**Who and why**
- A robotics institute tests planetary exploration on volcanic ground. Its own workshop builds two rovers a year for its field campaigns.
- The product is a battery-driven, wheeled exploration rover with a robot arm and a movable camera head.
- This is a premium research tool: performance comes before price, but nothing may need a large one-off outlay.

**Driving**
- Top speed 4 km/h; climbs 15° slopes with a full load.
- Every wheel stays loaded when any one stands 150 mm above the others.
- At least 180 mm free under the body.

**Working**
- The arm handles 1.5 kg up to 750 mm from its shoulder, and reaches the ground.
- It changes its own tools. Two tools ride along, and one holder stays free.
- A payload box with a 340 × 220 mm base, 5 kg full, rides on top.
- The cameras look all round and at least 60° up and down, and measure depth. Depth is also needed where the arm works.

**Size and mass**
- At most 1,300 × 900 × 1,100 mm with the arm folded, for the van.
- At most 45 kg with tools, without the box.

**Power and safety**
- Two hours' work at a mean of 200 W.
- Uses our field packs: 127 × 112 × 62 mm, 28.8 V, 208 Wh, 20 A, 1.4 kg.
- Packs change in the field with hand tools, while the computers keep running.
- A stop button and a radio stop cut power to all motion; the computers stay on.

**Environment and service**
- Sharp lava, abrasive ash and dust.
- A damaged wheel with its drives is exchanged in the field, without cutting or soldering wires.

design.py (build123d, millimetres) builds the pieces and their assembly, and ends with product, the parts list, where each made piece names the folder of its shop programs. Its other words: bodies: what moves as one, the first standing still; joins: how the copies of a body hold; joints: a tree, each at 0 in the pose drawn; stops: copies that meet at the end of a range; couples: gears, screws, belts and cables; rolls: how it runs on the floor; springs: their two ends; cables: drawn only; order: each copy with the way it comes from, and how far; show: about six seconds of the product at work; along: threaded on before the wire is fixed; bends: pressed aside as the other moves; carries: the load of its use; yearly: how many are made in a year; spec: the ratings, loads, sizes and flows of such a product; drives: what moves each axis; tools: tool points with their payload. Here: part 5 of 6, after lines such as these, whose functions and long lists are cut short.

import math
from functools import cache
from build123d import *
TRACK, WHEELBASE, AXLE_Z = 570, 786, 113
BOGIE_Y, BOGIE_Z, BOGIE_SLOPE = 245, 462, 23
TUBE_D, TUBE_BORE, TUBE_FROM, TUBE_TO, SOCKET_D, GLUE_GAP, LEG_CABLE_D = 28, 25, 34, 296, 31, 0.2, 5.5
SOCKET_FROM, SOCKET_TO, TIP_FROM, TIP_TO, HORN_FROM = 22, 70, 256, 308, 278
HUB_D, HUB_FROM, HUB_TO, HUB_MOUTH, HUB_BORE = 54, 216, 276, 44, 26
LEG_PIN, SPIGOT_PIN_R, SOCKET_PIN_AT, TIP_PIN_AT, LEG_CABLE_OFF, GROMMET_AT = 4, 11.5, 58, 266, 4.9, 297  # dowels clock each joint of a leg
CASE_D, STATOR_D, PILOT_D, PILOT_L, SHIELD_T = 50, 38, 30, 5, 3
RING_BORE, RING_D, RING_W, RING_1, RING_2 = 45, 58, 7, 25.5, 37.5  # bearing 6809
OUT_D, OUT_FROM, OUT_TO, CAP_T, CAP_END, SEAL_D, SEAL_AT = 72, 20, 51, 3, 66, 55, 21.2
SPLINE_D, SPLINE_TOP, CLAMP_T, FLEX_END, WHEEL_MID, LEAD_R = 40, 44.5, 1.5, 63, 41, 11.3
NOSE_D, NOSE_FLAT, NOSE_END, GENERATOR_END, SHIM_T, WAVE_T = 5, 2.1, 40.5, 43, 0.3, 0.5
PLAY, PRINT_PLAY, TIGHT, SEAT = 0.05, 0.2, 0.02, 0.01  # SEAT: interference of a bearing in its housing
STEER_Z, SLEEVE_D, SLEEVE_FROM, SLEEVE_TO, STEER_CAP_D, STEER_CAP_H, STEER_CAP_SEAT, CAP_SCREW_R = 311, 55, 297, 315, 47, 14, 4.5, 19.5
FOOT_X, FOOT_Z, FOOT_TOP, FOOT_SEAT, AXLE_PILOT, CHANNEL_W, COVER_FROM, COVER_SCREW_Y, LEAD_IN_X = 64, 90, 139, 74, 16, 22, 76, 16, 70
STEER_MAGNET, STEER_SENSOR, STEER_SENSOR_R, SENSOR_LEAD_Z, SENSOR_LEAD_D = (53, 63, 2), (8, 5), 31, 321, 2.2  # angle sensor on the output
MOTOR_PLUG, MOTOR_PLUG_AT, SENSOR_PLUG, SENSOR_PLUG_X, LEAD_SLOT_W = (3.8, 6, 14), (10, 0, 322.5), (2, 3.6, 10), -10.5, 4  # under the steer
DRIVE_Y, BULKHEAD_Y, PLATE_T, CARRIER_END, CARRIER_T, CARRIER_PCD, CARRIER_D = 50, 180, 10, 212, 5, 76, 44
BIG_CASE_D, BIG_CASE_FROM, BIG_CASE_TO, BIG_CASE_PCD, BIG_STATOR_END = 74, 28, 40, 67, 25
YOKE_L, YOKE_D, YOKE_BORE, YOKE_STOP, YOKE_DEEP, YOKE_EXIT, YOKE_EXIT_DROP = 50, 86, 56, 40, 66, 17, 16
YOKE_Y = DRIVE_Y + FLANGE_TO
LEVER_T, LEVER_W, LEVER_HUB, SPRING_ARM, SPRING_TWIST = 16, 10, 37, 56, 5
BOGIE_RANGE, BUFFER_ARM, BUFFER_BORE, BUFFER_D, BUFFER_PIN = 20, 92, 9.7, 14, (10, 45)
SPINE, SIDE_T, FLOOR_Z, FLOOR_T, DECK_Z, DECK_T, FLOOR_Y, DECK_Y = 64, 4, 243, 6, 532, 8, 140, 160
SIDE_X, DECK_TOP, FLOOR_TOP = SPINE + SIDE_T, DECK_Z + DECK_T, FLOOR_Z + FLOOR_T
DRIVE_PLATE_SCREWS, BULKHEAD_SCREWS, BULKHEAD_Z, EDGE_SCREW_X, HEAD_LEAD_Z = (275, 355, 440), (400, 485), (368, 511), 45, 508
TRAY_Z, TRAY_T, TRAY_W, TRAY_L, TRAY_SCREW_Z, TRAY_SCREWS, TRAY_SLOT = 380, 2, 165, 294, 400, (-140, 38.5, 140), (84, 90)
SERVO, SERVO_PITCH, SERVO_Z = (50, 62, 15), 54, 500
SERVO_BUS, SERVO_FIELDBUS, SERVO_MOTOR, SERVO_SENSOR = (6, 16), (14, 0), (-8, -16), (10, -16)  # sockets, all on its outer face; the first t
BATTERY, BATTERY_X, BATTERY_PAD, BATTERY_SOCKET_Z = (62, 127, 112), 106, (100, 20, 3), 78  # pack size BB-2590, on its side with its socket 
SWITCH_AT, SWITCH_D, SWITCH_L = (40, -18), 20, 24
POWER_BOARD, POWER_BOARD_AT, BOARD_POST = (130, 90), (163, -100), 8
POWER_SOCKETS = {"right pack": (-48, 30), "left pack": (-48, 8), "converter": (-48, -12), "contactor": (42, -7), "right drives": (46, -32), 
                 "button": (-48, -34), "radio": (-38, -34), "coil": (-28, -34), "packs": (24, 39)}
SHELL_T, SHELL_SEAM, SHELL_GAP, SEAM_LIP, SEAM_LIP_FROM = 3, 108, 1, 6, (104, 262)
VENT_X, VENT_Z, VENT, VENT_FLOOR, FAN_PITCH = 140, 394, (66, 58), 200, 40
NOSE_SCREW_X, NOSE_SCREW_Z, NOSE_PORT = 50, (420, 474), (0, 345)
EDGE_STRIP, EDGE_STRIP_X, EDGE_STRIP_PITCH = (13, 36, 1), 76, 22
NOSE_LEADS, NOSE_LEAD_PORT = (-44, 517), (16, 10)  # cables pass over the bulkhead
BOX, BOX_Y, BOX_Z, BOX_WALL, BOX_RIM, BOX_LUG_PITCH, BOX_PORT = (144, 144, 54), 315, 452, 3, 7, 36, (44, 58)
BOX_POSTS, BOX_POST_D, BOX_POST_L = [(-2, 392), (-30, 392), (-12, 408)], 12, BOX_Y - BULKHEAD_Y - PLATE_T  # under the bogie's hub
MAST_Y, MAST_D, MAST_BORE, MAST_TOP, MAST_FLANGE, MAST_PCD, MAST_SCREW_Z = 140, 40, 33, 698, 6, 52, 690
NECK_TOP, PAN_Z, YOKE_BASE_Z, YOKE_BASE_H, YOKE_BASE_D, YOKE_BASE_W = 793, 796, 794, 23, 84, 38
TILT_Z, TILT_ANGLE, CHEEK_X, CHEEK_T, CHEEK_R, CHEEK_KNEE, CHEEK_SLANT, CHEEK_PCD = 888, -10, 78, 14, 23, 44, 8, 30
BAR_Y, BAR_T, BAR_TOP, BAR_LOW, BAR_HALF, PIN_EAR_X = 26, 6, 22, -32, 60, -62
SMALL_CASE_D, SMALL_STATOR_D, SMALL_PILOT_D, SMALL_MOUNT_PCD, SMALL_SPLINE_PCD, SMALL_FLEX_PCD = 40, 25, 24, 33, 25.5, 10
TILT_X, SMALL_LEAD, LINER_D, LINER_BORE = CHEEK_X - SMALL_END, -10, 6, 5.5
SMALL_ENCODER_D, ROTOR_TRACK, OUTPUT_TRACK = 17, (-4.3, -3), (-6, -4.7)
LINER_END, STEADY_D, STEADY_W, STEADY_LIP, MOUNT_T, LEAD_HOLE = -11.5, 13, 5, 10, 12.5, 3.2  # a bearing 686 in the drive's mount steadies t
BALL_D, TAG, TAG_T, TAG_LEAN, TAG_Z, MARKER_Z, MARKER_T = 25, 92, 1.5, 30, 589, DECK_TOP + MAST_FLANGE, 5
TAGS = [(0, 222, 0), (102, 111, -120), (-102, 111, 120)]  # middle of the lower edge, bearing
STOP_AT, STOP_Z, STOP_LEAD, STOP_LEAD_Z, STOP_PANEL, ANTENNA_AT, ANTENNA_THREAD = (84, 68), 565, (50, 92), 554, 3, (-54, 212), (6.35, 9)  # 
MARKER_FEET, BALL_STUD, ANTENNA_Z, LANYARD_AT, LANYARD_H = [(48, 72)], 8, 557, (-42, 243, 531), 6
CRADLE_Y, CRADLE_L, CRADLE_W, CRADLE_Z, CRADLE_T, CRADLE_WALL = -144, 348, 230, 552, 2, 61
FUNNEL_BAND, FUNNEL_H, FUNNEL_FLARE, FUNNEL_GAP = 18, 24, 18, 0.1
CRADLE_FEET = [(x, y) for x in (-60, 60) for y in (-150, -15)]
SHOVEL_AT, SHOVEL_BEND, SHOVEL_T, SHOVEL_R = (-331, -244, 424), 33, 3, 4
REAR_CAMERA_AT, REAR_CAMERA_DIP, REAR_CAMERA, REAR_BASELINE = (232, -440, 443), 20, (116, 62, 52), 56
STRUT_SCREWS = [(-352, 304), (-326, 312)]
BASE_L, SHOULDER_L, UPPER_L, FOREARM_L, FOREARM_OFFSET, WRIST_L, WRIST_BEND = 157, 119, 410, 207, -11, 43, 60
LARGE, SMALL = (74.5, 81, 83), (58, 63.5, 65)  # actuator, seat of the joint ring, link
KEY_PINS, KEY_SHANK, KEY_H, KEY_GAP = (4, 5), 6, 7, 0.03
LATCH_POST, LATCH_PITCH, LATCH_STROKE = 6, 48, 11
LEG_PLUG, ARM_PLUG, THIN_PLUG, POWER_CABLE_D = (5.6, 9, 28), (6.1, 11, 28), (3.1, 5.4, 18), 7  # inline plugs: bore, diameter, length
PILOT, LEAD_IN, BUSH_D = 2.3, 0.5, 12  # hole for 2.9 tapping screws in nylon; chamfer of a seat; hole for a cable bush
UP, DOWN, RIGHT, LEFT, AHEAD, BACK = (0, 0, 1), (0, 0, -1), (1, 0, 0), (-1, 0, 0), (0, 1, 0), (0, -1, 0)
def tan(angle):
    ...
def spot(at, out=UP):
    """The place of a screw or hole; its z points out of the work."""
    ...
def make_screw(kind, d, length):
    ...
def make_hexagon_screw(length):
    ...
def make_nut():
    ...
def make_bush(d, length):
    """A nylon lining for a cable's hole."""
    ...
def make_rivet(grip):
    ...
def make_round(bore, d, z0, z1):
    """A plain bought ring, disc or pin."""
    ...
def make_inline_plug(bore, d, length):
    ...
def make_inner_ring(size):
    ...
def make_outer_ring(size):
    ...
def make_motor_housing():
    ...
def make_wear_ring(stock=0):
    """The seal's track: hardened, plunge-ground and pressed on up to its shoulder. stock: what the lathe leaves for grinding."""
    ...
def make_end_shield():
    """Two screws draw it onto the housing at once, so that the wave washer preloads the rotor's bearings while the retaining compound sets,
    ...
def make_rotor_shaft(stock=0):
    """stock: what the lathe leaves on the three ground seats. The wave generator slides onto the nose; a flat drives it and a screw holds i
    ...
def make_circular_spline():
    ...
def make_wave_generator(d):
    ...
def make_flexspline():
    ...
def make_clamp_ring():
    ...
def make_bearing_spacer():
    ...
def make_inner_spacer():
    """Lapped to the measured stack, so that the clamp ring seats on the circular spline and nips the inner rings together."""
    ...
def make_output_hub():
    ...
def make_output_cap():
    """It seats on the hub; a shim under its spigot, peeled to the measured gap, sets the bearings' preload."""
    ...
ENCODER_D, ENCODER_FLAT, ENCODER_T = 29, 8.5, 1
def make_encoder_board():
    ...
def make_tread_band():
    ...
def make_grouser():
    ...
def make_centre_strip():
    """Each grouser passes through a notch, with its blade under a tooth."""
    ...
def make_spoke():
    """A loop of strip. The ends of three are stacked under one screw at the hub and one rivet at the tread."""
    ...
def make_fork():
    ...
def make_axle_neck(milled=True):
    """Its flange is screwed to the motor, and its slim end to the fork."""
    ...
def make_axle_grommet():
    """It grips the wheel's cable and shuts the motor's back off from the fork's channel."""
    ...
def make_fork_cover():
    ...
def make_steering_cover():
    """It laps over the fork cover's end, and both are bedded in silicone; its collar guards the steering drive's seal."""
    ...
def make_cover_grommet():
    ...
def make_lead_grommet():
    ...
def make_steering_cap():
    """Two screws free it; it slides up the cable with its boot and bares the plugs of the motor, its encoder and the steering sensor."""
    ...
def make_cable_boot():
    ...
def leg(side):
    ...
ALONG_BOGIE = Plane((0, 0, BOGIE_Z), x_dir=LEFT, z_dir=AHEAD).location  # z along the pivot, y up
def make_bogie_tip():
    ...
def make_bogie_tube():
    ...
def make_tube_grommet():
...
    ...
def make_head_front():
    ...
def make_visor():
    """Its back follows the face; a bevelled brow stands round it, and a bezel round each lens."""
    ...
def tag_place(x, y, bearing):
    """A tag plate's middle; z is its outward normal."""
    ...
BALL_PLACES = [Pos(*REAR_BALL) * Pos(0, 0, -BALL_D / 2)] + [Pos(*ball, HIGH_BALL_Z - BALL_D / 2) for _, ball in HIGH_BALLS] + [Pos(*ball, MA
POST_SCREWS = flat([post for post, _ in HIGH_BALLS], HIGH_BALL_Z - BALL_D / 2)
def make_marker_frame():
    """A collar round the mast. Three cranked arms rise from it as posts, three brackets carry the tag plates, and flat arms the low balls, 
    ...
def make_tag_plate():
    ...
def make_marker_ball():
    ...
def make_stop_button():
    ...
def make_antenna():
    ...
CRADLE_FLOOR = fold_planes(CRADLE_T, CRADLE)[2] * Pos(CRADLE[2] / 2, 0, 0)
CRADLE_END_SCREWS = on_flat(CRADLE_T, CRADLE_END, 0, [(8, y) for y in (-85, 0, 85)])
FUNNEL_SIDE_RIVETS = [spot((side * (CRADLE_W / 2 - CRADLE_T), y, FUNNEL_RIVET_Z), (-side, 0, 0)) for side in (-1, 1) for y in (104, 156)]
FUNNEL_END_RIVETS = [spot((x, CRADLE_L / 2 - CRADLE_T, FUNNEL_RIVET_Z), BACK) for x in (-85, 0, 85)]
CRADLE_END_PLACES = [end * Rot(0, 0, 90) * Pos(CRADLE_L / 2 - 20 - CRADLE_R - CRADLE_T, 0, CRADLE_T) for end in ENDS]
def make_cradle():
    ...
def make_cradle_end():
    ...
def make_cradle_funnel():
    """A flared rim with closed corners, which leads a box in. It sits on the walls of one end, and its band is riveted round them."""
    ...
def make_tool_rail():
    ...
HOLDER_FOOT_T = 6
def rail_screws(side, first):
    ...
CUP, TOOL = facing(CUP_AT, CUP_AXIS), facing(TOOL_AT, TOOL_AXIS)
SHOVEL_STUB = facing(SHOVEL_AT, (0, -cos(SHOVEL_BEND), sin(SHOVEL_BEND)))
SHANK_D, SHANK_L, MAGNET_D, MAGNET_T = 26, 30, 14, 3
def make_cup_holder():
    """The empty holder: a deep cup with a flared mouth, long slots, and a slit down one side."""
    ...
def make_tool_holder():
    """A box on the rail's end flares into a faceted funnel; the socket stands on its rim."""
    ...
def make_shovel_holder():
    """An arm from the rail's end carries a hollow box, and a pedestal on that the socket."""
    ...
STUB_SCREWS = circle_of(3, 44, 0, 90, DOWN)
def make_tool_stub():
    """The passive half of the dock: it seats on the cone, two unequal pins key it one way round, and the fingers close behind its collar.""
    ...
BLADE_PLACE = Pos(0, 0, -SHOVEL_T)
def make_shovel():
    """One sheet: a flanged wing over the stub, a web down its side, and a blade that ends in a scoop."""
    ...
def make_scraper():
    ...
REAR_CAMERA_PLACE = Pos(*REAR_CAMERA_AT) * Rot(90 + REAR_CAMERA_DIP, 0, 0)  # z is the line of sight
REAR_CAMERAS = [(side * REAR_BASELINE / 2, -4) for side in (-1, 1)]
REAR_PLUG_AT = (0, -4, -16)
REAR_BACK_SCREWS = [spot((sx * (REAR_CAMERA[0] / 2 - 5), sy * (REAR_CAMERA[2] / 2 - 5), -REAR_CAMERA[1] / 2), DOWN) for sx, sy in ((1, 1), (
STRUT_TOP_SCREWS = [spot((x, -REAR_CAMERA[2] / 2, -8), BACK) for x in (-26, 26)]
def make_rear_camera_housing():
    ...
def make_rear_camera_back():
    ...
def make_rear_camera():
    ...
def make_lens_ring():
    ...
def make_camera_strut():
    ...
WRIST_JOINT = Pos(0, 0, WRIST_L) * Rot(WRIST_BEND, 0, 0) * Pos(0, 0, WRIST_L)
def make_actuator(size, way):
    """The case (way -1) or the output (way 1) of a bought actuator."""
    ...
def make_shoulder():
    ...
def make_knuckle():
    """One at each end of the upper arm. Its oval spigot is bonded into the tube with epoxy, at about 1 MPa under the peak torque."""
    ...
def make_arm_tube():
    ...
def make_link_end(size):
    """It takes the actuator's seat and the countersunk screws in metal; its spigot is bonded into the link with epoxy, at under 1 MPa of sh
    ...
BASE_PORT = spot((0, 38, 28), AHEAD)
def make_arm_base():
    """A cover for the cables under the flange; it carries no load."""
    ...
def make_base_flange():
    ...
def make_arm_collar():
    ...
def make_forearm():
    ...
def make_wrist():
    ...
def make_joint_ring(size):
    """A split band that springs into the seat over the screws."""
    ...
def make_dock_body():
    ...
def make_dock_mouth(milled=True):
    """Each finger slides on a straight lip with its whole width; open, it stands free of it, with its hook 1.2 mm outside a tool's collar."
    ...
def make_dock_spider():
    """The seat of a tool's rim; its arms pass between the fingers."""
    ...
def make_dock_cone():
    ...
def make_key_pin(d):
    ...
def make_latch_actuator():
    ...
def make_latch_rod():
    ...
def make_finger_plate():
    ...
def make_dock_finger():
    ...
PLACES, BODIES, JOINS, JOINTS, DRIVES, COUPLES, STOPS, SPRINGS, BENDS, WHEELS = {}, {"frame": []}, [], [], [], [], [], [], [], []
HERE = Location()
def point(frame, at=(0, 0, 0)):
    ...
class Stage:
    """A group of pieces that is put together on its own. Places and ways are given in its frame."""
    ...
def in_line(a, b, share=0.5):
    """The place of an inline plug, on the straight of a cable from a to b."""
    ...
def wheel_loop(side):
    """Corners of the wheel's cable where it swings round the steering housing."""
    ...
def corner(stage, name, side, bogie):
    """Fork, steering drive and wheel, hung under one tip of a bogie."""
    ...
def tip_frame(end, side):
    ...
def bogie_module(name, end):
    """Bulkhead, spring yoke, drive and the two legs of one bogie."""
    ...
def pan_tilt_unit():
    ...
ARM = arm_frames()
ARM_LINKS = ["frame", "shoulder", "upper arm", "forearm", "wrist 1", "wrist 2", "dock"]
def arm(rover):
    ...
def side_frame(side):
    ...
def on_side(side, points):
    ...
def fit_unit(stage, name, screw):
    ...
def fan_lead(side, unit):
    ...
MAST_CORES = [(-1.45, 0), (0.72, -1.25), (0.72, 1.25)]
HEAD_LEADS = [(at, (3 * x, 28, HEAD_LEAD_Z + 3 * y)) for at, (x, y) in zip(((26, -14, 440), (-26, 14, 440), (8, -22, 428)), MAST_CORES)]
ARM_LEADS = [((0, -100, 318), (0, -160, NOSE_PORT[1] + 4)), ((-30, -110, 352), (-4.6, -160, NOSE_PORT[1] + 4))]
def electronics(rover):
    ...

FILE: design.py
def shell(rover):
    for end, name in zip(ENDS, ("front", "rear")):
        nose = rover.at(end)
        nose.put("Lower nose", way=DOWN, travel=230)
        nose.fasten("Screw M3x12", nose_screws(NOSE_SCREW_Z[0]), 4, 42)
        nose.put("Upper nose")
        nose.fasten("Screw M3x12", nose_screws(NOSE_SCREW_Z[1]), 4, 30)
        for side, piece in ((1, "Corner panel"), (-1, "Mirrored corner panel")):
            panel = Stage(f"{name} {piece.lower()}", end, "frame")
            skin = panel.put(piece)
            vent = Plane((side * VENT_X, VENT_FLOOR, VENT_Z), x_dir=LEFT, z_dir=AHEAD).location
            panel.put("Vent filter", vent, AHEAD, join=(skin, "press"))
            panel.at(edge_strips(side)[0]).put("Edge strip")
            panel.at(edge_strips(side)[0]).fasten("Tapping 2.9x9.5", EDGE_STRIP_SCREWS, EDGE_STRIP[2])
            if name == "front":
                panel.put("Fan", vent * Pos(0, 0, -18), BACK)
                panel.fasten("Tapping 2.9x16", [spot((side * s.position.X, s.position.Y, s.position.Z), BACK) for s in FAN_SCREWS], 10)
            nose.group(panel, (side, 0, 0), 230)
        nose.at(BRIDGE_PLACE).put("Nose bridge", travel=40)
        for side in (1, -1):
            nose.at(edge_strips(side)[1]).put("Edge strip", travel=40)
            nose.at(edge_strips(side)[1]).fasten("Tapping 2.9x9.5", EDGE_STRIP_SCREWS, EDGE_STRIP[2])
    panel_screws(rover, True)


def panel_screws(rover, corners):
    mine = lambda points: [(x, y) for x, y in points if (abs(y) > SHELL_SEAM) == corners]
    rover.fasten("Button M4x10", flat(mine(TOP_SCREWS), DECK_TOP), SHELL_T)
    rover.fasten("Button M4x8", [spot((x, y, FLOOR_Z), DOWN) for x, y in mine(BELLY_SCREWS)], SHELL_T)


def packs_and_side_panels(rover):
    """These go in last: a few screws free a side panel; behind it a pack is unplugged, and drawn out for charging once its door is off."""
    for end in ENDS:
        bay = rover.at(end * Pos(BATTERY_X, 0, FLOOR_TOP))
        bay.put("Battery", end.inverse(), RIGHT, 200)
        door = Stage("right door" if end is ENDS[0] else "left door", bay.frame * BATTERY_DOOR, "frame")
        sheet = door.put("Battery door")
        door.put("Battery pad", Pos(0, 0, -BATTERY_PAD[2]), DOWN, join=(sheet, "glue"))
        bay.group(door, RIGHT, 100)
        bay.at(BATTERY_DOOR).fasten("Button M3x6", DOOR_SCREWS, 2)
        rover.at(end).put("Side panel", way=RIGHT, travel=230)
    panel_screws(rover, False)


def radio_box(rover):
    for x, z in BOX_POSTS:
        foot = spot((x, BULKHEAD_Y + PLATE_T, z), AHEAD)
        rover.fasten("Stud M5x20", [foot], 11)
        rover.put("Box post", foot, AHEAD)
    box = rover.at(BOX_PLACE)
    case = box.put("Radio box")
    box.put("Cable bush", Pos(*BOX_PORT, BOX_WALL), join=(case, "press"))
    box.fasten("Button M5x12", flat(BOX_POST_HOLES), BOX_WALL, 70)
    box.put("Radio", Pos(0, 0, BOX_WALL))
    box.fasten("Screw M3x6", flat(RADIO_HOLES, BOX_WALL), UNIT_FOOT, 70)
    box.put("Radio lid", Pos(0, 0, BOX[2]))
    box.fasten("Button M3x8", BOX_SCREWS, BOX[2] + 2)


def deck_fittings(rover):
    rover.put("Mast", Pos(0, MAST_Y))
    rover.fasten("Screw M4x12", MAST_SCREWS, MAST_FLANGE)
    markers = Stage("markers", HERE, "frame")
    frame = markers.put("Marker frame")
    for piece, at, z, panel in (("Stop button", STOP_AT, STOP_Z, STOP_PANEL), ("Antenna", ANTENNA_AT, ANTENNA_Z, MARKER_T)):
        markers.put(piece, Pos(*at, z), travel=20 if at is STOP_AT else 12)
        markers.put(f"{piece} nut", spot((*at, z - panel), DOWN), DOWN, 40)
    markers.fasten("Tapping 2.9x9.5", POST_SCREWS)
    markers.put("Lanyard boss", Pos(*LANYARD_AT), travel=40)
    markers.fasten("Tapping 2.9x16", [spot(LANYARD_AT)], LANYARD_H)
    rover.group(markers, UP, 170)
    rover.at(Pos(0, MAST_Y)).fasten("Screw M3x10", MARKER_SCREWS, MARKER_T)
    rover.fasten("Screw M4x16", flat(MARKER_FEET, MARKER_Z), MARKER_T)
    for tag in TAGS:
        rover.at(tag_place(*tag)).put("Tag plate", join=(frame, "glue"))
    rover.fasten("Marker ball", BALL_PLACES, travel=20)
    rover.group(pan_tilt_unit(), UP, 60)
    rover.at(Pos(0, MAST_Y)).fasten("Button M3x8", NECK_SCREWS, travel=12)
    cradle = Stage("cradle", Pos(0, CRADLE_Y, CRADLE_Z), "frame")
    cradle.put("Cradle", CRADLE_FLOOR.inverse())
    for end, place in zip(ENDS, CRADLE_END_PLACES):
        cradle.put("Cradle end", place, travel=120)
        cradle.at(place).fasten("Cradle rivet", CRADLE_END_SCREWS, travel=10)
        cradle.put("Cradle funnel", end, travel=40)
        cradle.at(end).fasten("Wall rivet", FUNNEL_SIDE_RIVETS + FUNNEL_END_RIVETS, travel=10)
    rover.step([rover.copy("Cradle spacer", s) for s in flat(CRADLE_FEET, DECK_TOP)], UP, 20)
    rover.group(cradle, UP, 250)
    rover.fasten("Button M4x20", flat(CRADLE_FEET, CRADLE_Z), CRADLE_T)


def tools_and_holders(rover):
    for piece, side, first in (("Tool holder", 1, 2), ("Shovel holder", -1, 2), ("Cup holder", 1, 0)):
        holder = rover.put(piece, travel=150)
        rover.fasten("Screw M4x16", rail_screws(side, first), HOLDER_FOOT_T, 160 if first else 100)
        if first:
            seat = (TOOL if side > 0 else SHOVEL_STUB).location
            tool = Stage("scraper" if side > 0 else "shovel", seat, "frame")
            stub = tool.put("Tool stub")
            tool.put("Scraper" if side > 0 else "Shovel", BLADE_PLACE, DOWN, 40)
            tool.fasten("Button M3x8", STUB_SCREWS, SHOVEL_T)
            magnets = [tool.put("Tool magnet", Pos(0, 0, -SHANK_L), DOWN, 20, join=(stub, "glue")), rover.at(seat).put("Tool magnet", Pos(0, 0, -SHANK_L - MAGNET_T), travel=60, join=(holder, "glue"))]
            rover.at(seat).group(tool, UP, 35)
            JOINS.append([*magnets, "magnet"])


def rear_cameras(rover):
    rover.put("Camera strut", way=RIGHT, travel=10)
    rover.fasten("Screw M4x10", on_side(1, STRUT_SCREWS), 6, 12)
    box = Stage("rear cameras", REAR_CAMERA_PLACE, "frame")
    housing = box.put("Rear camera housing")
    for x, y in REAR_CAMERAS:
        face = box.at(Pos(x, y, REAR_CAMERA[1] / 2))
        face.put("Rear camera")
        face.fasten("Screw M2x12", [spot((dx, dy, -8), DOWN) for dx, dy in CAMERA_HOLES], travel=70)
        face.put("Lens ring", join=(housing, "glue"))
    box.put("Thin plug", spot(REAR_PLUG_AT, UP), DOWN, 40)
    box.put("Rear camera back", Pos(0, 0, -REAR_CAMERA[1] / 2 - 2), DOWN)
    box.fasten("Tapping 2.9x9.5", REAR_BACK_SCREWS, 2)
    rover.at(REAR_CAMERA_PLACE).group(box, AHEAD, 100)
    rover.at(REAR_CAMERA_PLACE).fasten("Tapping 2.9x9.5", STRUT_TOP_SCREWS, 3, 60)


def lay_out():
    rover = Stage("rover", HERE, "frame")
    rover.put("Floor", Pos(0, 0, FLOOR_Z))
    for name in ("Inertial unit", "Contactor", "Converter"):
        fit_unit(rover, name, "Screw M3x8")
    rover.put("Main switch", Pos(*SWITCH_AT, FLOOR_Z), DOWN)
    rover.put("Main switch nut", Pos(*SWITCH_AT, FLOOR_TOP))
    for side in (1, -1):
        rover.group(side_frame(side), (side, 0, 0), 200)
    rover.at(ARM_PLATE).put("Arm plate")
    for side in (1, -1):
        rover.fasten("Button M5x12", on_side(side, ARM_PLATE_EDGE))
    hubs = []
    for name, end in zip(("front", "rear"), ENDS):
        module, hub = bogie_module(name, end)
        rover.group(module, UP, 330)
        hubs.append(hub)
    rover.fasten("Button M4x16", [spot((x, y, FLOOR_Z), DOWN) for x, y in EDGE_SCREWS])
    for side in (1, -1):
        rover.fasten("Button M4x12", on_side(side, SPINE_SCREWS))
    for piece, lead, share in [("Thin plug", lead, 0.45) for lead in HEAD_LEADS] + [("Arm plug", ARM_LEADS[0], 0.5), ("Thin plug", ARM_LEADS[1], 0.4)]:
        rover.put(piece, in_line(*lead, share), travel=10)
    deck = rover.put("Deck", Pos(0, 0, DECK_Z))
    for port in flat(DECK_PORTS, DECK_TOP):
        rover.put("Cable bush", port, join=(deck, "press"))
    rover.fasten("Button M4x16", flat(EDGE_SCREWS, DECK_TOP))
    rover.at(ALONG_BOGIE, "front bogie").put("Hub cap", join=(hubs[0], "glue"))
    rover.at(ENDS[1] * ALONG_BOGIE, "rear bogie").put("Hub plug", join=(hubs[1], "press"))
    electronics(rover)
    shell(rover)
    corners = {}
    for name, end in zip(("front", "rear"), ENDS):
        for side in (1, -1):
            label = f"{name} {'right' if (side > 0) == (name == 'front') else 'left'}"
            corners[label] = (name, end, side, corner(rover.at(end), label, side, f"{name} bogie"))
    radio_box(rover)
    tools_and_holders(rover)
    deck_fittings(rover)
    arm(rover)
    rear_cameras(rover)
    packs_and_side_panels(rover)
    return rover.steps, corners


ORDER, CORNERS = lay_out()


# ================================================================ Cables
CABLES = []
PALE, POWER, DATA = "#d8d5cc plastic", "black rubber", "#2f7480 plastic"
INLINE_PLUGS = [(place.position, length / 2 - 4, bore / 2) for piece, (bore, _, length) in
                {"Leg plug": LEG_PLUG, "Arm plug": ARM_PLUG, "Thin plug": THIN_PLUG, "Motor plug": MOTOR_PLUG, "Sensor plug": SENSOR_PLUG}.items() for place in PLACES[piece]]


def parted(stations):
    """The same way as separate leads, which end in the two halves of each inline plug on it."""
    for k, ((body, a, way), (_, b, _)) in enumerate(zip(stations, stations[1:])):
        for middle, half, r in INLINE_PLUGS:
            along = (middle - a).dot(way.normalized())
            if half < along < (b - a).length - half and (a + way.normalized() * along - middle).length < r:
                near, far = [(body, a + way.normalized() * (along + s), way) for s in (-half, half)]
                return [[*stations[:k + 1], near], *parted([far, *stations[k + 1:]])]
    return [stations]


def cable(d, finish, *runs):
    """A cable through the corners of each run (body, frame, corners), every corner rounded as widely as its neighbours let it."""
    corners = [(body, (frame * Pos(*at)).position) for body, frame, points in runs for at in points]
    spans = [b - a for (_, a), (_, b) in zip(corners, corners[1:])]
    turns = [0, *[tan(a.get_angle(b) / 2) for a, b in zip(spans, spans[1:])], 0]
    stations = [(*corners[0], spans[0])]
    for k in range(1, len(spans)):
        radius = min(4.2 * d if turns[k] > 0.5 else 6 * d, *[spans[n].length / (turns[n] + turns[n + 1] or 1) for n in (k - 1, k)])
        stations += [(corners[k][0], corners[k][1] + span.normalized() * (way * radius * turns[k]), span) for span, way in ((spans[k - 1], -1), (spans[k], 1))]
    stations.append((*corners[-1], spans[-1]))
    kept = [s for s, after in zip(stations, stations[1:]) if (after[1] - s[1]).length > 0.5] + stations[-1:]
    for lead in parted(kept):
        CABLES.append({"d": d, "finish": finish, "through": [[body, [round(v, 2) for v in at], [round(v, 4) for v in way.normalized()]] for body, at, way in lead]})


def in_body(d, finish, *corners):
    cable(d, finish, ("frame", HERE, corners))


def from_board(name, above):
    """Up from a socket of the power board to that height."""
    x, y, _ = Vector(POWER_BOARD_AT) + Vector(POWER_SOCKETS[name])
    return [(x, y, TRAY_Z + TRAY_T + BOARD_POST + 1.6), (x, y, above)]


def plug(unit, name, straight):
    """Out of a unit's socket, and so far straight on."""
    at, way = SOCKETS[unit][name]
    return [tuple(Vector(UNITS[unit][2]) + Vector(at) + Vector(way) * s) for s in (0, straight)]


def link(d, finish, start, *way, end):
    in_body(d, finish, *start, *way, *end[::-1])


def from_servo(side, k, socket, out, end=None):
    """Out of a socket of the k-th drive from the rear, to that distance from the middle. end: the front (1) or rear (-1) one of a pair."""
    (y, z), (along, up) = SERVO_PLACES[k], socket
    return [(side * x, y + (end or side) * along, z + up) for x in (SIDE_X + SERVO[2], out)]


def leg_cables(label, name, end, side, fork):
    """From two servo drives through the hollow bogie shaft and the tube, then in two open loops to the steering motor and the wheel; the wheel's stays low, to swing under the tube."""
    bogie, tip, port, beside = f"{name} bogie", tip_frame(end, side), YOKE_Y + YOKE_EXIT, 2.8
    low, boot, board = BOGIE_Z - YOKE_EXIT_DROP, SLEEVE_TO + STEER_CAP_H, STEER_Z + PILOT_L + ENCODER_T
    sided = lambda corners: [(x, side * y, z) for x, y, z in corners]
    loops = [[(bogie, tip, sided([(-10, 13, 338), (44, 13, 339), (44, 8, 385), (0, 0, 385), (0, 0, boot + 1)]))],
             [(bogie, tip, wheel_loop(side)[:2]), (f"{label} fork", tip, wheel_loop(side)[2:]),
              (f"{label} fork", fork, [(LEAD_IN_X, 0, 320), (LEAD_IN_X, 0, 273.5), (108, 0, 277), (104, 0, 185), (86.5, 0, AXLE_Z), (WHEEL_MID + 8, 0, AXLE_Z)])]]
    for k, (up, loop) in enumerate(zip((beside, -beside), loops)):
        cable(LEG_CABLE_D, PALE, ("frame", end, from_servo(side, 4 + k, SERVO_MOTOR, 120 + 12 * k) + [(side * (120 + 12 * k), port, low + up)]),
              (f"{name} carrier", end, [(side * 29, port, low + up)]), (bogie, end, [(side * beside, port, BOGIE_Z + up), (side * beside, BOGIE_Y + 3.5, BOGIE_Z + up)]),
              (bogie, end * leg(side), [(-up, 0, TUBE_FROM + 4), *[(-math.copysign(LEG_CABLE_OFF, up), 0, z) for z in (SOCKET_PIN_AT - 4, TIP_TO + 5)]]), *loop)
    # Under the cap the steering cable's cores part: three phases and the steering sensor's, each set to a plug of its own, and the encoder's, straight to its board
    x, _, z = MOTOR_PLUG_AT
    for step in (-0.85, 0, 0.85):
        cable(1.2, POWER, (bogie, tip * Pos(step, step, step), [(0, 0, boot + 1), (0, 0, z + 2), (0, -LEAD_R, z + 2), (x, -LEAD_R, z), (x, LEAD_R, z), (0, LEAD_R, z),
                                                                (0, LEAD_R, STEER_Z - 5.5 - step), (0, LEAD_R + 1.6, STEER_Z - 8 - step)]))
    cable(1.5, DATA, (bogie, tip, [(-1, -1.6, boot + 1), (-1, -1.6, z + 1), (-3, -8, board + 1)]))
    cable(1.5, POWER, (bogie, tip, [(-STEER_SENSOR_R, 0, SLEEVE_FROM + STEER_SENSOR[1]), (-STEER_SENSOR_R, 0, SENSOR_LEAD_Z), (-1, 0, SENSOR_LEAD_Z), (-1.2, 1.2, boot + 1)]))


def head_cables():
    """Up the mast and through the hollow pan and tilt shafts, with the mast's length to twist in."""
    top, yoke, (plug_x, plug_y, _) = YOKE_TOP - 1.7, Pos(0, MAST_Y), CAMERA_PLUG_AT
    starts = [from_servo(1, 2, SERVO_MOTOR, 112) + [(112, -14, 440)], from_servo(-1, 3, SERVO_MOTOR, 112) + [(-112, 14, 440)], plug("Stereo processor", "head", 18) + [(104, -6, 428)]]
    ends = [[(-26, 0, top), (-20, 24, top), *[(0, -SMALL_LEAD, z) for z in (top, top - 8.2, PAN_Z + 3)]],
            [(6, -1.3, 0), (-12, -1.3, 8), (-12, 0, SMALL_LEAD), (TILT_X - 3, 0, SMALL_LEAD)], [(plug_x + 5, plug_y, 0)]]
    for k, (x, y) in enumerate(MAST_CORES):
        mast = ("frame", HERE, starts[k] + [*HEAD_LEADS[k], (3 * x, 100, HEAD_LEAD_Z + 5 + 3 * y), (x, MAST_Y + y, 518)])
        out = [(x, y, top - 8.2), (x, y, top)]
        if k == 0:
            cable(2.4, POWER, mast, ("yoke", yoke, out + ends[k]))
        else:
            cable(2.4, (POWER, DATA)[k - 1], mast, ("yoke", yoke, [*out, (CHEEK_X + 7, y, YOKE_BASE_Z + 13), (CHEEK_X + 9, y, TILT_Z)]), ("head", HEAD_PLACE, ends[k]))
    for (x, z), beside in zip(CAMERAS, (-0.65, 0, 0.65)):  # a coaxial lead from that plug, round the bar, to each camera
        socket, way = point(camera_place(x, z), (0, CAMERA_SOCKET[1] - 4, CAMERA_SOCKET[2])), 1 if x else -1
        start, edge = (plug_y + beside, 0.55 * way), BAR_TOP + 5 if x else BAR_LOW - 5
        cable(1.2, DATA, ("head", HEAD_PLACE, [(plug_x - 5, *start), (plug_x - 17 - 3 * beside, *start), (plug_x - 17 - 3 * beside, 10, edge), (x, 14, edge), (*socket[:2], edge), socket]))


def arm_cables():
    """Flat cables, each from one actuator's slip ring to the next."""
    ways = [[(0, 0, 22), (-4, 0, 33), (-22, 0, 46), (-24, 0, 92), (-33, 0, SHOULDER_L), (-22, 0, SHOULDER_L)], [(22, 0, 0), (34, 0, 0), (32, 0, UPPER_L / 2), (34, 0, UPPER_L), (22, 0, UPPER_L)],
            [(-22, 0, 0), (-31, 0, 0), (-29, 0, 45), (-21, 0, 80), (FOREARM_OFFSET, 0, 170), (FOREARM_OFFSET, 0, FOREARM_L - 19)], *[[(0, 0, 19), (0, 0, WRIST_L), point(WRIST_JOINT, (0, 0, -19))]] * 2,
            [(0, 18.5, 19), (0, 21, 36), (0, 14, 36)]]
    for k, ((_, _, frame), body, corners) in enumerate(zip(ARM, ARM_LINKS[1:], ways)):
        for beside in (-1, 1):  # supply and data, and their return
            cable(1, "#c98a3a plastic", (body, frame * (Pos(0, beside) if k < 3 else Pos(beside, 0)), corners))
    port = BASE_PORT.position.Z
    for d, finish, start, lead in ((6, POWER, plug("Converter", "arm", 0)[:1], ARM_LEADS[0]), (3, DATA, [*plug("Main computer", "arm", 14), (-TRAY_SLOT[0], -78, 352)], ARM_LEADS[1])):
        x = lead[1][0]
        cable(d, finish, ("frame", HERE, [*start, *lead, (x, -205, NOSE_PORT[1])]), ("frame", ARM_BASE, [(x, 62, port), (x, 0, port), (x, 0, BASE_L - 22)]))

def body_cables():
    x, y = TRAY_SLOT
    (port_x, port), last = (-BOX_PORT[0], BOX_Z + BOX_PORT[1]), len(SERVO_PLACES) - 1
    radio = lambda dx, dy, dz: [(dx, BOX_Y + dy, BOX_Z + 38), (dx, BOX_Y + dy, port + dz), (port_x + dx, BOX_Y + dy, port + dz), (port_x + dx, BOX_Y - 30, port + dz)]
    slot = lambda end, dx: [(end * (NOSE_LEADS[0] + dx), end * y, NOSE_LEADS[1]) for y in (222, 140)]  # through the upper nose and over the bulkhead
    twists = {"front": [(-44, 100, 512), (-54, 90, 456), (-120, 80, 456)], "rear": [(-46, -100, 512), (-54, -86, 454), (-96, -76, 458), (-100, -4, 472)]}
    for end, sign, name in zip(ENDS, (1, -1), ("front", "rear")):
        cable(5.5, PALE, ("frame", end, from_servo(1, 3, SERVO_MOTOR, 130) + [(130, 10, 448), (0, 12, BOGIE_Z - 4), (0, DRIVE_Y - 8, BOGIE_Z - 4)]))  # bogie motor
        cable(2, POWER, (f"{name} carrier", end, [(0, CARRIER_END + 1.5, BOGIE_Z + 22), (0, CARRIER_END + 4, BOGIE_Z + 36)]), ("frame", end, [(-14, 244, 514), *slot(1, 0.6)]),
              ("frame", HERE, [*twists[name], *plug("Real-time computer", f"{name} twist", 44)[::-1]]))  # twist sensor
        cable(2, POWER, ("frame", end, [(-18, BULKHEAD_Y + PLATE_T + 1.5, BOGIE_Z + 23), (-30, BULKHEAD_Y + PLATE_T + 4, 515), (-30, 124, 521), (42, 96, 521), (50, 86, 452), (108, 78, 452),
                                        *from_servo(1, 3, SERVO_SENSOR, 108)[::-1]]))  # roll sensor
        for k in range(last):  # a loop from drive to drive for the motor bus with the logic supply, and one for the fieldbus
            for d, finish, socket, out in ((POWER_CABLE_D, POWER, SERVO_BUS, 122), (4, DATA, SERVO_FIELDBUS, 112)):
                cable(d, finish, ("frame", end, from_servo(1, k, socket, out, 1) + from_servo(1, k + 1, socket, out, -1)[::-1]))
    # Packs, contactor, motor bus and converter
    pack = lambda side, out: [(side * BATTERY_X, -BATTERY[1] / 2 - s, FLOOR_TOP + BATTERY_SOCKET_Z) for s in (0, out)]
    link(POWER_CABLE_D, POWER, pack(1, 26), (x, -100, 352), (x, -100, 400), (x + 2, -101, 438), (POWER_BOARD_AT[0] - 44, -62, 452), end=from_board("right pack", 420))
    link(POWER_CABLE_D, POWER, pack(-1, 24), (x, -80, 330), (x, -78, 440), end=from_board("left pack", 440))
    switch = lambda dy, z: [(SWITCH_AT[0], SWITCH_AT[1] + dy, height) for height in (FLOOR_Z + SWITCH_L, z)]
    link(5.5, POWER, switch(4, 348), (38, -109, 348), (x - 2.5, -109, 350), (x - 2.5, -109, 420), end=from_board("converter", 420))
    link(5.5, POWER, switch(-4, 312), end=plug("Converter", "in", 33))
    link(POWER_CABLE_D, POWER, plug("Contactor", "contacts", 59), (30, -80, 380), (52, -92, 432), end=from_board("contactor", 436))
    link(POWER_CABLE_D, POWER, from_servo(1, 0, SERVO_BUS, 140, -1), end=from_board("right drives", 450))
    link(POWER_CABLE_D, POWER, from_servo(-1, 0, SERVO_BUS, 156, -1), (-156, -100, 446), (-x, -y, 446), (-x, -y, 360), (x, -y, 360), (x, -y, 448), end=from_board("left drives", 448))
    link(4, POWER, plug("Brake resistor", "resistor", 20), end=from_board("resistor", 428))
    for side, row in ((1, "right drives"), (-1, "left drives")):  # logic supply, into the free end of each row
        link(4, POWER, plug("Converter", row, 24), (side * 34, 110, 310), (side * x, 110, 316), (side * x, 110, 428), (side * 150, 112, 434), end=from_servo(side, last, SERVO_BUS, 150, 1))
    link(3, DATA, from_board("packs", 424), (150, 24, 426), (-60, 24, 424), (-90, 36, 438), end=plug("Real-time computer", "packs", 26))
    # Stop circuit
    button = Vector(*STOP_AT, STOP_LEAD_Z) + (Vector(STOP_LEAD) - Vector(STOP_AT)).normalized() * 8
    link(2.4, POWER, [tuple(button), (*STOP_LEAD, STOP_LEAD_Z)], (*STOP_LEAD, 436), (96, STOP_LEAD[1], 436), (96, -110, 440), end=from_board("button", 430))
    link(3, POWER, radio(2.8, 19, 1), *slot(1, 4.2), (-8, 112, 505), (50, 76, 508), (52, 78, 430), (100, 78, 430), (102, -110, 446), end=from_board("radio", 440))
    link(3, POWER, plug("Contactor", "coil", 71), (20, -84, 392), (52, -92, 442), end=from_board("coil", 450))
    link(2.4, POWER, plug("Contactor", "auxiliary", 30), (16, 0, 331), end=plug("Converter", "enable", 56))
    # Computers, sensors, fans and radio
    link(4, POWER, plug("Converter", "Main computer", 75), (2 - x, -108, 350), end=plug("Main computer", "supply", 16))
    for side, unit in ((1, "Stereo processor"), (-1, "Real-time computer")):
        link(4, POWER, plug("Converter", unit, 37), (side * 36, 100, 322), (side * x, 100, 330), end=plug(unit, "supply", 16))
        in_body(2, POWER, *fan_lead(side, unit))
    link(3, DATA, plug("Inertial unit", "inertial", 72), (-30, 76, 345), (-x, 76, 345), end=plug("Real-time computer", "inertial", 16))
    link(4, DATA, plug("Main computer", "control", 36), end=plug("Real-time computer", "control", 54))
    link(4, DATA, plug("Main computer", "stereo", 10), (-70, -10, 422), (90, -22, 422), end=plug("Stereo processor", "stereo", 32))
    link(4, DATA, plug("Real-time computer", "fieldbus", 24), (-140, 152, 430), end=from_servo(-1, last, SERVO_FIELDBUS, 136, 1))
    across = lambda side: [*from_servo(side, 0, SERVO_FIELDBUS, 142, -1), (side * 142, -27, 462)]
    link(4, DATA, across(-1), end=across(1))
    link(4, DATA, radio(-2, 19, 1), *slot(1, -3.8), (-50, 80, 508), (-52, 82, 432), (-110, 92, 432), (-173, 80, 468), end=plug("Main computer", "radio", 38))
    link(2.4, POWER, [(*ANTENNA_AT, ANTENNA_Z - ANTENNA_THREAD[1]), (*ANTENNA_AT, 536), (-62, 240, 514)], end=radio(0.5, 11, -3))
    face, (_, low, middle) = REAR_CAMERA[1] / 2, REAR_PLUG_AT
    for across, _ in REAR_CAMERAS:  # a coaxial lead from each camera to the plug in their housing
        beside = math.copysign(0.65, across)
        cable(1.2, DATA, ("frame", REAR_CAMERA_PLACE, [(across, low, face + 4), (across, low, 6), (beside, low, 2), (beside, low, middle + 5)]))
    cable(3, DATA, ("frame", REAR_CAMERA_PLACE, [(0, low, middle - 5), (0, low, -face - 25)]),
          ("frame", HERE, [(90, -305, 492), *slot(-1, -3.8), (52, -78, 508), (54, -78, 450), (110, -70, 452), *plug("Stereo processor", "rear", 32)[::-1]]))


for label, place in CORNERS.items():
    leg_cables(label, *place)
head_cables()
arm_cables()
body_cables()


def made(folder, material, finish, **more):
    return {"folder": folder, "material": material, "finish": finish, **more}


def bought(name, grams=None, finish=None, threads=None, **more):
    return {key: value for key, value in {"bought": name, "grams": grams, "finish": finish, "threads": threads, **more}.items() if value}


def thread(male, d, pitch, z):
    return [{"male": male, "d": d, "pitch": pitch, "from": [0, 0, 0], "to": [0, 0, z]}]


def tapped(spots, d, depth):
    return [{"male": False, "d": d, "pitch": {2: 0.4, 3: 0.5, 4: 0.7}[d], "from": point(s), "to": point(s, (0, 0, -depth))} for s in spots]


def steered(front, rear):
    return {f"{name} steering": front if name.startswith("front") else rear for name in CORNERS}


def wound(angle):
    """The bogie drives lean on their springs while the wheels stay down."""
    return {f"{end} bogie {part}": way * angle for end in ("front", "rear") for part, way in (("drive", 1), ("spring", -1))}


if __name__ == "__main__":
    assembly = Compound(children=[
        *[place * make_motor_housing() for place in PLACES["Motor housing"]],  # Motor housing
        *[place * make_wear_ring() for place in PLACES["Wear ring"]],  # Wear ring
        *[place * make_end_shield() for place in PLACES["End shield"]],  # End shield
        *[place * make_rotor_shaft() for place in PLACES["Rotor shaft"]],  # Rotor shaft
        *[place * make_clamp_ring() for place in PLACES["Clamp ring"]],  # Clamp ring
        *[place * make_bearing_spacer() for place in PLACES["Bearing spacer"]],  # Bearing spacer
        *[place * make_inner_spacer() for place in PLACES["Inner spacer"]],  # Inner spacer
        *[place * make_output_hub() for place in PLACES["Output hub"]],  # Output hub
        *[place * make_output_cap() for place in PLACES["Output cap"]],  # Output cap
        *[place * make_encoder_board() for place in PLACES["Encoder board"]],  # Encoder board
        *[place * make_tread_band() for place in PLACES["Tread band"]],  # Tread band
        *[place * make_grouser() for place in PLACES["Grouser"]],  # Grouser
        *[place * make_centre_strip() for place in PLACES["Centre strip"]],  # Centre strip
        *[place * make_spoke() for place in PLACES["Spoke"]],  # Spoke
        *[place * make_fork() for place in PLACES["Fork"]],  # Fork
        *[place * make_axle_neck() for place in PLACES["Axle neck"]],  # Axle neck
        *[place * make_fork_cover() for place in PLACES["Fork cover"]],  # Fork cover
        *[place * make_steering_cover() for place in PLACES["Steering cover"]],  # Steering cover
        *[place * make_steering_cap() for place in PLACES["Steering cap"]],  # Steering cap
        *[place * make_bogie_tip() for place in PLACES["Bogie tip"]],  # Bogie tip
        *[place * make_tube_socket() for place in PLACES["Tube socket"]],  # Tube socket
        *[place * make_bogie_hub() for place in PLACES["Bogie hub"]],  # Bogie hub
        *[place * make_hub_cap() for place in PLACES["Hub cap"]],  # Hub cap
        *[place * make_bogie_carrier() for place in PLACES["Bogie carrier"]],  # Bogie carrier
        *[place * make_bogie_spacer() for place in PLACES["Bogie spacer"]],  # Bogie spacer
        *[place * make_bogie_motor_housing() for place in PLACES["Bogie motor housing"]],  # Bogie motor housing
        *[place * make_bogie_bearing_housing() for place in PLACES["Bogie bearing housing"]],  # Bogie bearing housing
        *[place * make_bogie_flange() for place in PLACES["Bogie flange"]],  # Bogie flange
        *[place * make_spring_yoke() for place in PLACES["Spring yoke"]],  # Spring yoke
        *[place * make_bogie_lever() for place in PLACES["Bogie lever"]],  # Bogie lever
        *[place * make_bogie_spring() for place in PLACES["Bogie spring"]],  # Bogie spring
        *[place * make_side_frame() for place in PLACES["Side frame"]],  # Side frame
        *[place * make_drive_plate() for place in PLACES["Drive plate"]],  # Drive plate
        *[place * make_bulkhead() for place in PLACES["Bulkhead"]],  # Bulkhead
        *[place * make_floor() for place in PLACES["Floor"]],  # Floor
        *[place * make_deck() for place in PLACES["Deck"]],  # Deck
        *[place * make_arm_plate() for place in PLACES["Arm plate"]],  # Arm plate
        *[place * make_electronics_tray() for place in PLACES["Electronics tray"]],  # Electronics tray
        *[place * make_power_board() for place in PLACES["Power board"]],  # Power board
        *[place * make_battery_tray() for place in PLACES["Battery tray"]],  # Battery tray
        *[place * make_battery_door() for place in PLACES["Battery door"]],  # Battery door
        *[place * make_side_panel() for place in PLACES["Side panel"]],  # Side panel
        *[place * make_corner_panel() for place in PLACES["Corner panel"]],  # Corner panel
        *[place * make_mirrored_corner_panel() for place in PLACES["Mirrored corner panel"]],  # Mirrored corner panel
        *[place * make_battery_pad() for place in PLACES["Battery pad"]],  # Battery pad
        *[place * make_vent_filter() for place in PLACES["Vent filter"]],  # Vent filter
        *[place * make_upper_nose() for place in PLACES["Upper nose"]],  # Upper nose
        *[place * make_lower_nose() for place in PLACES["Lower nose"]],  # Lower nose
        *[place * make_nose_bridge() for place in PLACES["Nose bridge"]],  # Nose bridge
        *[place * make_lanyard_boss() for place in PLACES["Lanyard boss"]],  # Lanyard boss
        *[place * make_edge_strip() for place in PLACES["Edge strip"]],  # Edge strip
        *[place * make_radio_box() for place in PLACES["Radio box"]],  # Radio box
        *[place * make_radio_lid() for place in PLACES["Radio lid"]],  # Radio lid
        *[place * make_box_post() for place in PLACES["Box post"]],  # Box post
        *[place * make_head_motor_housing() for place in PLACES["Head motor housing"]],  # Head motor housing
        *[place * make_head_end_shield() for place in PLACES["Head end shield"]],  # Head end shield
        *[place * make_head_rotor_shaft() for place in PLACES["Head rotor shaft"]],  # Head rotor shaft
        *[place * make_mast() for place in PLACES["Mast"]],  # Mast
        *[place * make_neck() for place in PLACES["Neck"]],  # Neck
        *[place * make_yoke_base() for place in PLACES["Yoke base"]],  # Yoke base
        *[place * make_yoke_lid() for place in PLACES["Yoke lid"]],  # Yoke lid
        *[place * make_cheek() for place in PLACES["Cheek"]],  # Cheek
        *[place * make_cheek_cover() for place in PLACES["Cheek cover"]],  # Cheek cover
        *[place * make_tilt_hub() for place in PLACES["Tilt hub"]],  # Tilt hub
        *[place * make_tilt_pin() for place in PLACES["Tilt pin"]],  # Tilt pin
        *[place * make_camera_bar() for place in PLACES["Camera bar"]],  # Camera bar
        *[place * make_head_back() for place in PLACES["Head back"]],  # Head back
        *[place * make_head_front() for place in PLACES["Head front"]],  # Head front
        *[place * make_visor() for place in PLACES["Visor"]],  # Visor
        *[place * make_marker_frame() for place in PLACES["Marker frame"]],  # Marker frame
        *[place * make_tag_plate() for place in PLACES["Tag plate"]],  # Tag plate
        *[place * make_cradle() for place in PLACES["Cradle"]],  # Cradle
        *[place * make_cradle_end() for place in PLACES["Cradle end"]],  # Cradle end
        *[place * make_cradle_funnel() for place in PLACES["Cradle funnel"]],  # Cradle funnel
        *[place * make_tool_rail() for place in PLACES["Tool rail"]],  # Tool rail
        *[place * make_cup_holder() for place in PLACES["Cup holder"]],  # Cup holder
        *[place * make_tool_holder() for place in PLACES["Tool holder"]],  # Tool holder
        *[place * make_shovel_holder() for place in PLACES["Shovel holder"]],  # Shovel holder
        *[place * make_tool_stub() for place in PLACES["Tool stub"]],  # Tool stub
        *[place * make_shovel() for place in PLACES["Shovel"]],  # Shovel
        *[place * make_scraper() for place in PLACES["Scraper"]],  # Scraper
        *[place * make_rear_camera_housing() for place in PLACES["Rear camera housing"]],  # Rear camera housing
        *[place * make_rear_camera_back() for place in PLACES["Rear camera back"]],  # Rear camera back
        *[place * make_lens_ring() for place in PLACES["Lens ring"]],  # Lens ring
        *[place * make_camera_strut() for place in PLACES["Camera strut"]],  # Camera strut
        *[place * make_arm_base() for place in PLACES["Arm base"]],  # Arm base
        *[place * make_base_flange() for place in PLACES["Base flange"]],  # Base flange
        *[place * make_arm_collar() for place in PLACES["Arm collar"]],  # Arm collar
        *[place * make_shoulder() for place in PLACES["Shoulder"]],  # Shoulder
        *[place * make_knuckle() for place in PLACES["Arm knuckle"]],  # Arm knuckle
        *[place * make_arm_tube() for place in PLACES["Arm tube"]],  # Arm tube
        *[place * make_forearm() for place in PLACES["Forearm"]],  # Forearm
        *[place * make_wrist() for place in PLACES["Wrist"]],  # Wrist
        *[place * make_link_end(LARGE) for place in PLACES["Large link end"]],  # Large link end
        *[place * make_link_end(SMALL) for place in PLACES["Small link end"]],  # Small link end
        *[place * make_joint_ring(LARGE) for place in PLACES["Large joint ring"]],  # Large joint ring
        *[place * make_joint_ring(LARGE) for place in PLACES["Base joint ring"]],  # Base joint ring
        *[place * make_joint_ring(SMALL) for place in PLACES["Small joint ring"]],  # Small joint ring
        *[place * make_dock_body() for place in PLACES["Dock body"]],  # Dock body
        *[place * make_dock_mouth() for place in PLACES["Dock mouth"]],  # Dock mouth
        *[place * make_dock_spider() for place in PLACES["Dock spider"]],  # Dock spider
        *[place * make_dock_cone() for place in PLACES["Dock cone"]],  # Dock cone
        *[place * make_finger_plate() for place in PLACES["Finger plate"]],  # Finger plate
        *[place * make_dock_finger() for place in PLACES["Dock finger"]],  # Dock finger
        *[place * make_round(24, STATOR_D, 8, 22) for place in PLACES["Stator"]],  # Stator
        *[place * make_round(12, 23, 9, 21) for place in PLACES["Rotor"]],  # Rotor
        *[place * make_circular_spline() for place in PLACES["Circular spline"]],  # Circular spline
        *[place * make_wave_generator(27.1) for place in PLACES["Wave generator"]],  # Wave generator
        *[place * make_flexspline() for place in PLACES["Flexspline"]],  # Flexspline
        *[place * make_round(24, STATOR_D, 5.5, BIG_STATOR_END) for place in PLACES["Bogie stator"]],  # Bogie stator
        *[place * make_round(12, 23, 8, 21) for place in PLACES["Bogie rotor"]],  # Bogie rotor
        *[place * make_bogie_circular_spline() for place in PLACES["Bogie circular spline"]],  # Bogie circular spline
        *[place * make_wave_generator(42.1) for place in PLACES["Bogie wave generator"]],  # Bogie wave generator
        *[place * make_bogie_flexspline() for place in PLACES["Bogie flexspline"]],  # Bogie flexspline
        *[place * make_round(10.4, 12.8, -WAVE_T, 0) for place in PLACES["Wave washer"]],  # Wave washer
        *[place * make_round(54, RING_D - 0.2, SPLINE_TOP, SPLINE_TOP + SHIM_T) for place in PLACES["Preload shim"]],  # Preload shim
        *[place * make_round(*STEER_MAGNET[:2], 0, STEER_MAGNET[2]) for place in PLACES["Steering magnet"]],  # Steering magnet
        *[place * make_round(0, STEER_SENSOR[0], -STEER_SENSOR[1], 0) for place in PLACES["Steering sensor"]],  # Steering sensor
        *[place * make_round(54.4, 61, BULKHEAD_Y + PLATE_T, BULKHEAD_Y + PLATE_T + 3) for place in PLACES["Roll sensor"]],  # Roll sensor
        *[place * make_round(CARRIER_D + 0.04, 53.8, BULKHEAD_Y + PLATE_T, BULKHEAD_Y + PLATE_T + 3) for place in PLACES["Roll magnet"]],  # Roll magnet
        *[place * make_round(0, BUFFER_PIN[0], 0, BUFFER_PIN[1]) for place in PLACES["Buffer pin"]],  # Buffer pin
        *[place * make_round(BUFFER_BORE, BUFFER_D, 0, LEVER_T) for place in PLACES["Buffer"]],  # Buffer
        *[place * make_round(0, LEG_PIN, 0, 30) for place in PLACES["Leg pin"]],  # Leg pin
        *[place * make_round(0, LEG_PIN, 0, 10) for place in PLACES["Spigot pin"]],  # Spigot pin
        *[place * make_round(0, HUB_BORE, HUB_TO - 10, HUB_TO - 4) for place in PLACES["Hub plug"]],  # Hub plug
        *[place * make_cover_grommet() for place in PLACES["Cover grommet"]],  # Cover grommet
        *[place * make_axle_grommet() for place in PLACES["Axle grommet"]],  # Axle grommet
        *[place * make_lead_grommet() for place in PLACES["Lead grommet"]],  # Lead grommet
        *[place * make_edge_guard() for place in PLACES["Edge guard"]],  # Edge guard
        *[place * make_inline_plug(*LEG_PLUG) for place in PLACES["Leg plug"]],  # Leg plug
        *[place * make_inline_plug(*ARM_PLUG) for place in PLACES["Arm plug"]],  # Arm plug
        *[place * make_inline_plug(*THIN_PLUG) for place in PLACES["Thin plug"]],  # Thin plug
        *[place * make_inline_plug(*MOTOR_PLUG) for place in PLACES["Motor plug"]],  # Motor plug
        *[place * make_inline_plug(*SENSOR_PLUG) for place in PLACES["Sensor plug"]],  # Sensor plug
        *[place * make_round(3, 4, -4, 0) for place in PLACES["Insert M3"]],  # Insert M3
        *[place * make_round(CASE_D, SEAL_D, SEAL_AT, SEAL_AT + 4) for place in PLACES["Shaft seal"]],  # Shaft seal
        *[place * make_round(0, 6, 0, 2.5) for place in PLACES["Encoder magnet"]],  # Encoder magnet
        *[place * make_cable_boot() for place in PLACES["Cable boot"]],  # Cable boot
        *[place * make_bogie_tube() for place in PLACES["Bogie tube"]],  # Bogie tube
        *[place * make_nut() for place in PLACES["Nut M3"]],  # Nut M3
        *[place * make_hexagon_screw(10) for place in PLACES["Hexagon screw M3x10"]],  # Hexagon screw M3x10
        *[place * make_bush(BUSH_D, 3) for place in PLACES["Cable bush"]],  # Cable bush
        *[place * make_bush(16, 8) for place in PLACES["Axle bush"]],  # Axle bush
        *[place * make_round(37, 44, CARRIER_END, HUB_FROM - 1) for place in PLACES["Twist sensor"]],  # Twist sensor
        *[place * make_round(28.04, 36.4, CARRIER_END + 1, HUB_FROM) for place in PLACES["Twist magnet"]],  # Twist magnet
        *[place * make_round(0, 10, 0, 20) for place in PLACES["Spring pin"]],  # Spring pin
        *[place * make_round(0, 10, 0, 14) for place in PLACES["Seat pin"]],  # Seat pin
        *[place * make_round(0, 5, -20, 0) for place in PLACES["Stud M5x20"]],  # Stud M5x20
        *[place * make_rivet(1.3) for place in PLACES["Tread rivet"]],  # Tread rivet
        *[place * make_rivet(5.85) for place in PLACES["Spoke rivet"]],  # Spoke rivet
        *[place * make_rivet(4) for place in PLACES["Cradle rivet"]],  # Cradle rivet
        *[place * make_rivet(2 * CRADLE_T + FUNNEL_GAP) for place in PLACES["Wall rivet"]],  # Wall rivet
        *[place * make_round(15, SMALL_STATOR_D, 7, 17) for place in PLACES["Head stator"]],  # Head stator
        *[place * make_round(10, 14.4, 8, 16) for place in PLACES["Head rotor"]],  # Head rotor
        *[place * make_head_circular_spline() for place in PLACES["Head circular spline"]],  # Head circular spline
        *[place * make_round(8.03, 19.5, 26.5, 30.5) for place in PLACES["Head wave generator"]],  # Head wave generator
        *[place * make_head_flexspline() for place in PLACES["Head flexspline"]],  # Head flexspline
        *[place * make_round(12.4, SMALL_ENCODER_D, OUTPUT_TRACK[0], ROTOR_TRACK[1]) for place in PLACES["Ring encoder"]],  # Ring encoder
        *[place * make_round(8.04, 12, *ROTOR_TRACK) for place in PLACES["Encoder ring"]],  # Encoder ring
        *[place * make_round(LINER_D + 0.04, 12, *OUTPUT_TRACK) for place in PLACES["Output ring"]],  # Output ring
        *[place * make_camera() for place in PLACES["Head camera"]],  # Head camera
        *[place * make_rear_camera() for place in PLACES["Rear camera"]],  # Rear camera
        *[place * make_unit("Main computer") for place in PLACES["Main computer"]],  # Main computer
        *[place * make_unit("Real-time computer") for place in PLACES["Real-time computer"]],  # Real-time computer
        *[place * make_unit("Stereo processor") for place in PLACES["Stereo processor"]],  # Stereo processor
        *[place * make_unit("Inertial unit") for place in PLACES["Inertial unit"]],  # Inertial unit
        *[place * make_unit("Contactor") for place in PLACES["Contactor"]],  # Contactor
        *[place * make_unit("Converter") for place in PLACES["Converter"]],  # Converter
        *[place * make_unit("Brake resistor") for place in PLACES["Brake resistor"]],  # Brake resistor
        *[place * make_servo_drive() for place in PLACES["Servo drive"]],  # Servo drive
        *[place * make_servo_drive() for place in PLACES["Head servo drive"]],  # Head servo drive
        *[place * make_battery() for place in PLACES["Battery"]],  # Battery
        *[place * make_round(3.2, 6, 0, BOARD_POST) for place in PLACES["Board spacer"]],  # Board spacer
        *[place * make_round(4.3, 10, 0, CRADLE_Z - DECK_TOP) for place in PLACES["Cradle spacer"]],  # Cradle spacer
        *[place * make_fan() for place in PLACES["Fan"]],  # Fan
        *[place * make_radio() for place in PLACES["Radio"]],  # Radio
        *[place * make_marker_ball() for place in PLACES["Marker ball"]],  # Marker ball
        *[place * make_stop_button() for place in PLACES["Stop button"]],  # Stop button
        *[place * make_round(16, 21, 0, 3) for place in PLACES["Stop button nut"]],  # Stop button nut
        *[place * make_antenna() for place in PLACES["Antenna"]],  # Antenna
        *[place * make_round(ANTENNA_THREAD[0], 9, 0, 2.5) for place in PLACES["Antenna nut"]],  # Antenna nut
        *[place * make_main_switch() for place in PLACES["Main switch"]],  # Main switch
        *[place * make_round(SWITCH_D, 26, 0, 4) for place in PLACES["Main switch nut"]],  # Main switch nut
        *[place * make_cable_liner() for place in PLACES["Cable liner"]],  # Cable liner
        *[place * make_round(2.5, LEAD_HOLE - PLAY, -MOUNT_T - 0.5, LINER_END + STEADY_W) for place in PLACES["Lead sleeve"]],  # Lead sleeve
        *[place * make_tube_grommet() for place in PLACES["Tube grommet"]],  # Tube grommet
        *[place * make_round(0, MAGNET_D, 0, MAGNET_T) for place in PLACES["Tool magnet"]],  # Tool magnet
        *[place * make_round(3.2, 6, 0, LATCH_POST) for place in PLACES["Latch spacer"]],  # Latch spacer
        *[place * make_key_pin(KEY_PINS[0]) for place in PLACES["Small key pin"]],  # Small key pin
        *[place * make_key_pin(KEY_PINS[1]) for place in PLACES["Large key pin"]],  # Large key pin
        *[place * make_actuator(LARGE, -1) for place in PLACES["Large actuator case"]],  # Large actuator case
        *[place * make_actuator(LARGE, 1) for place in PLACES["Large actuator output"]],  # Large actuator output
        *[place * make_actuator(SMALL, -1) for place in PLACES["Small actuator case"]],  # Small actuator case
        *[place * make_actuator(SMALL, 1) for place in PLACES["Small actuator output"]],  # Small actuator output
        *[place * make_latch_actuator() for place in PLACES["Latch actuator"]],  # Latch actuator
        *[place * make_latch_rod() for place in PLACES["Latch rod"]],  # Latch rod
        *[place * make_inner_ring("686") for place in PLACES["Bearing 686 inner"]],  # Bearing 686 inner
        *[place * make_outer_ring("686") for place in PLACES["Bearing 686 outer"]],  # Bearing 686 outer
        *[place * make_inner_ring("688") for place in PLACES["Bearing 688 inner"]],  # Bearing 688 inner
        *[place * make_outer_ring("688") for place in PLACES["Bearing 688 outer"]],  # Bearing 688 outer
        *[place * make_inner_ring("3805") for place in PLACES["Bearing 3805 inner"]],  # Bearing 3805 inner
        *[place * make_outer_ring("3805") for place in PLACES["Bearing 3805 outer"]],  # Bearing 3805 outer
        *[place * make_inner_ring("6707") for place in PLACES["Bearing 6707 inner"]],  # Bearing 6707 inner
        *[place * make_outer_ring("6707") for place in PLACES["Bearing 6707 outer"]],  # Bearing 6707 outer
        *[place * make_inner_ring("6809") for place in PLACES["Bearing 6809 inner"]],  # Bearing 6809 inner
        *[place * make_outer_ring("6809") for place in PLACES["Bearing 6809 outer"]],  # Bearing 6809 outer
        *[place * make_screw("ISO7380", 2.5, 4) for place in PLACES["Button M2.5x4"]],  # Button M2.5x4
        *[place * make_screw("ISO7380", 2.5, 6) for place in PLACES["Button M2.5x6"]],  # Button M2.5x6
        *[place * make_screw("ISO7380", 2.5, 8) for place in PLACES["Button M2.5x8"]],  # Button M2.5x8

        *[place * make_screw("ISO7380", 3, 10) for place in PLACES["Button M3x10"]],  # Button M3x10
        *[place * make_screw("ISO7380", 3, 6) for place in PLACES["Button M3x6"]],  # Button M3x6
        *[place * make_screw("ISO7380", 3, 8) for place in PLACES["Button M3x8"]],  # Button M3x8
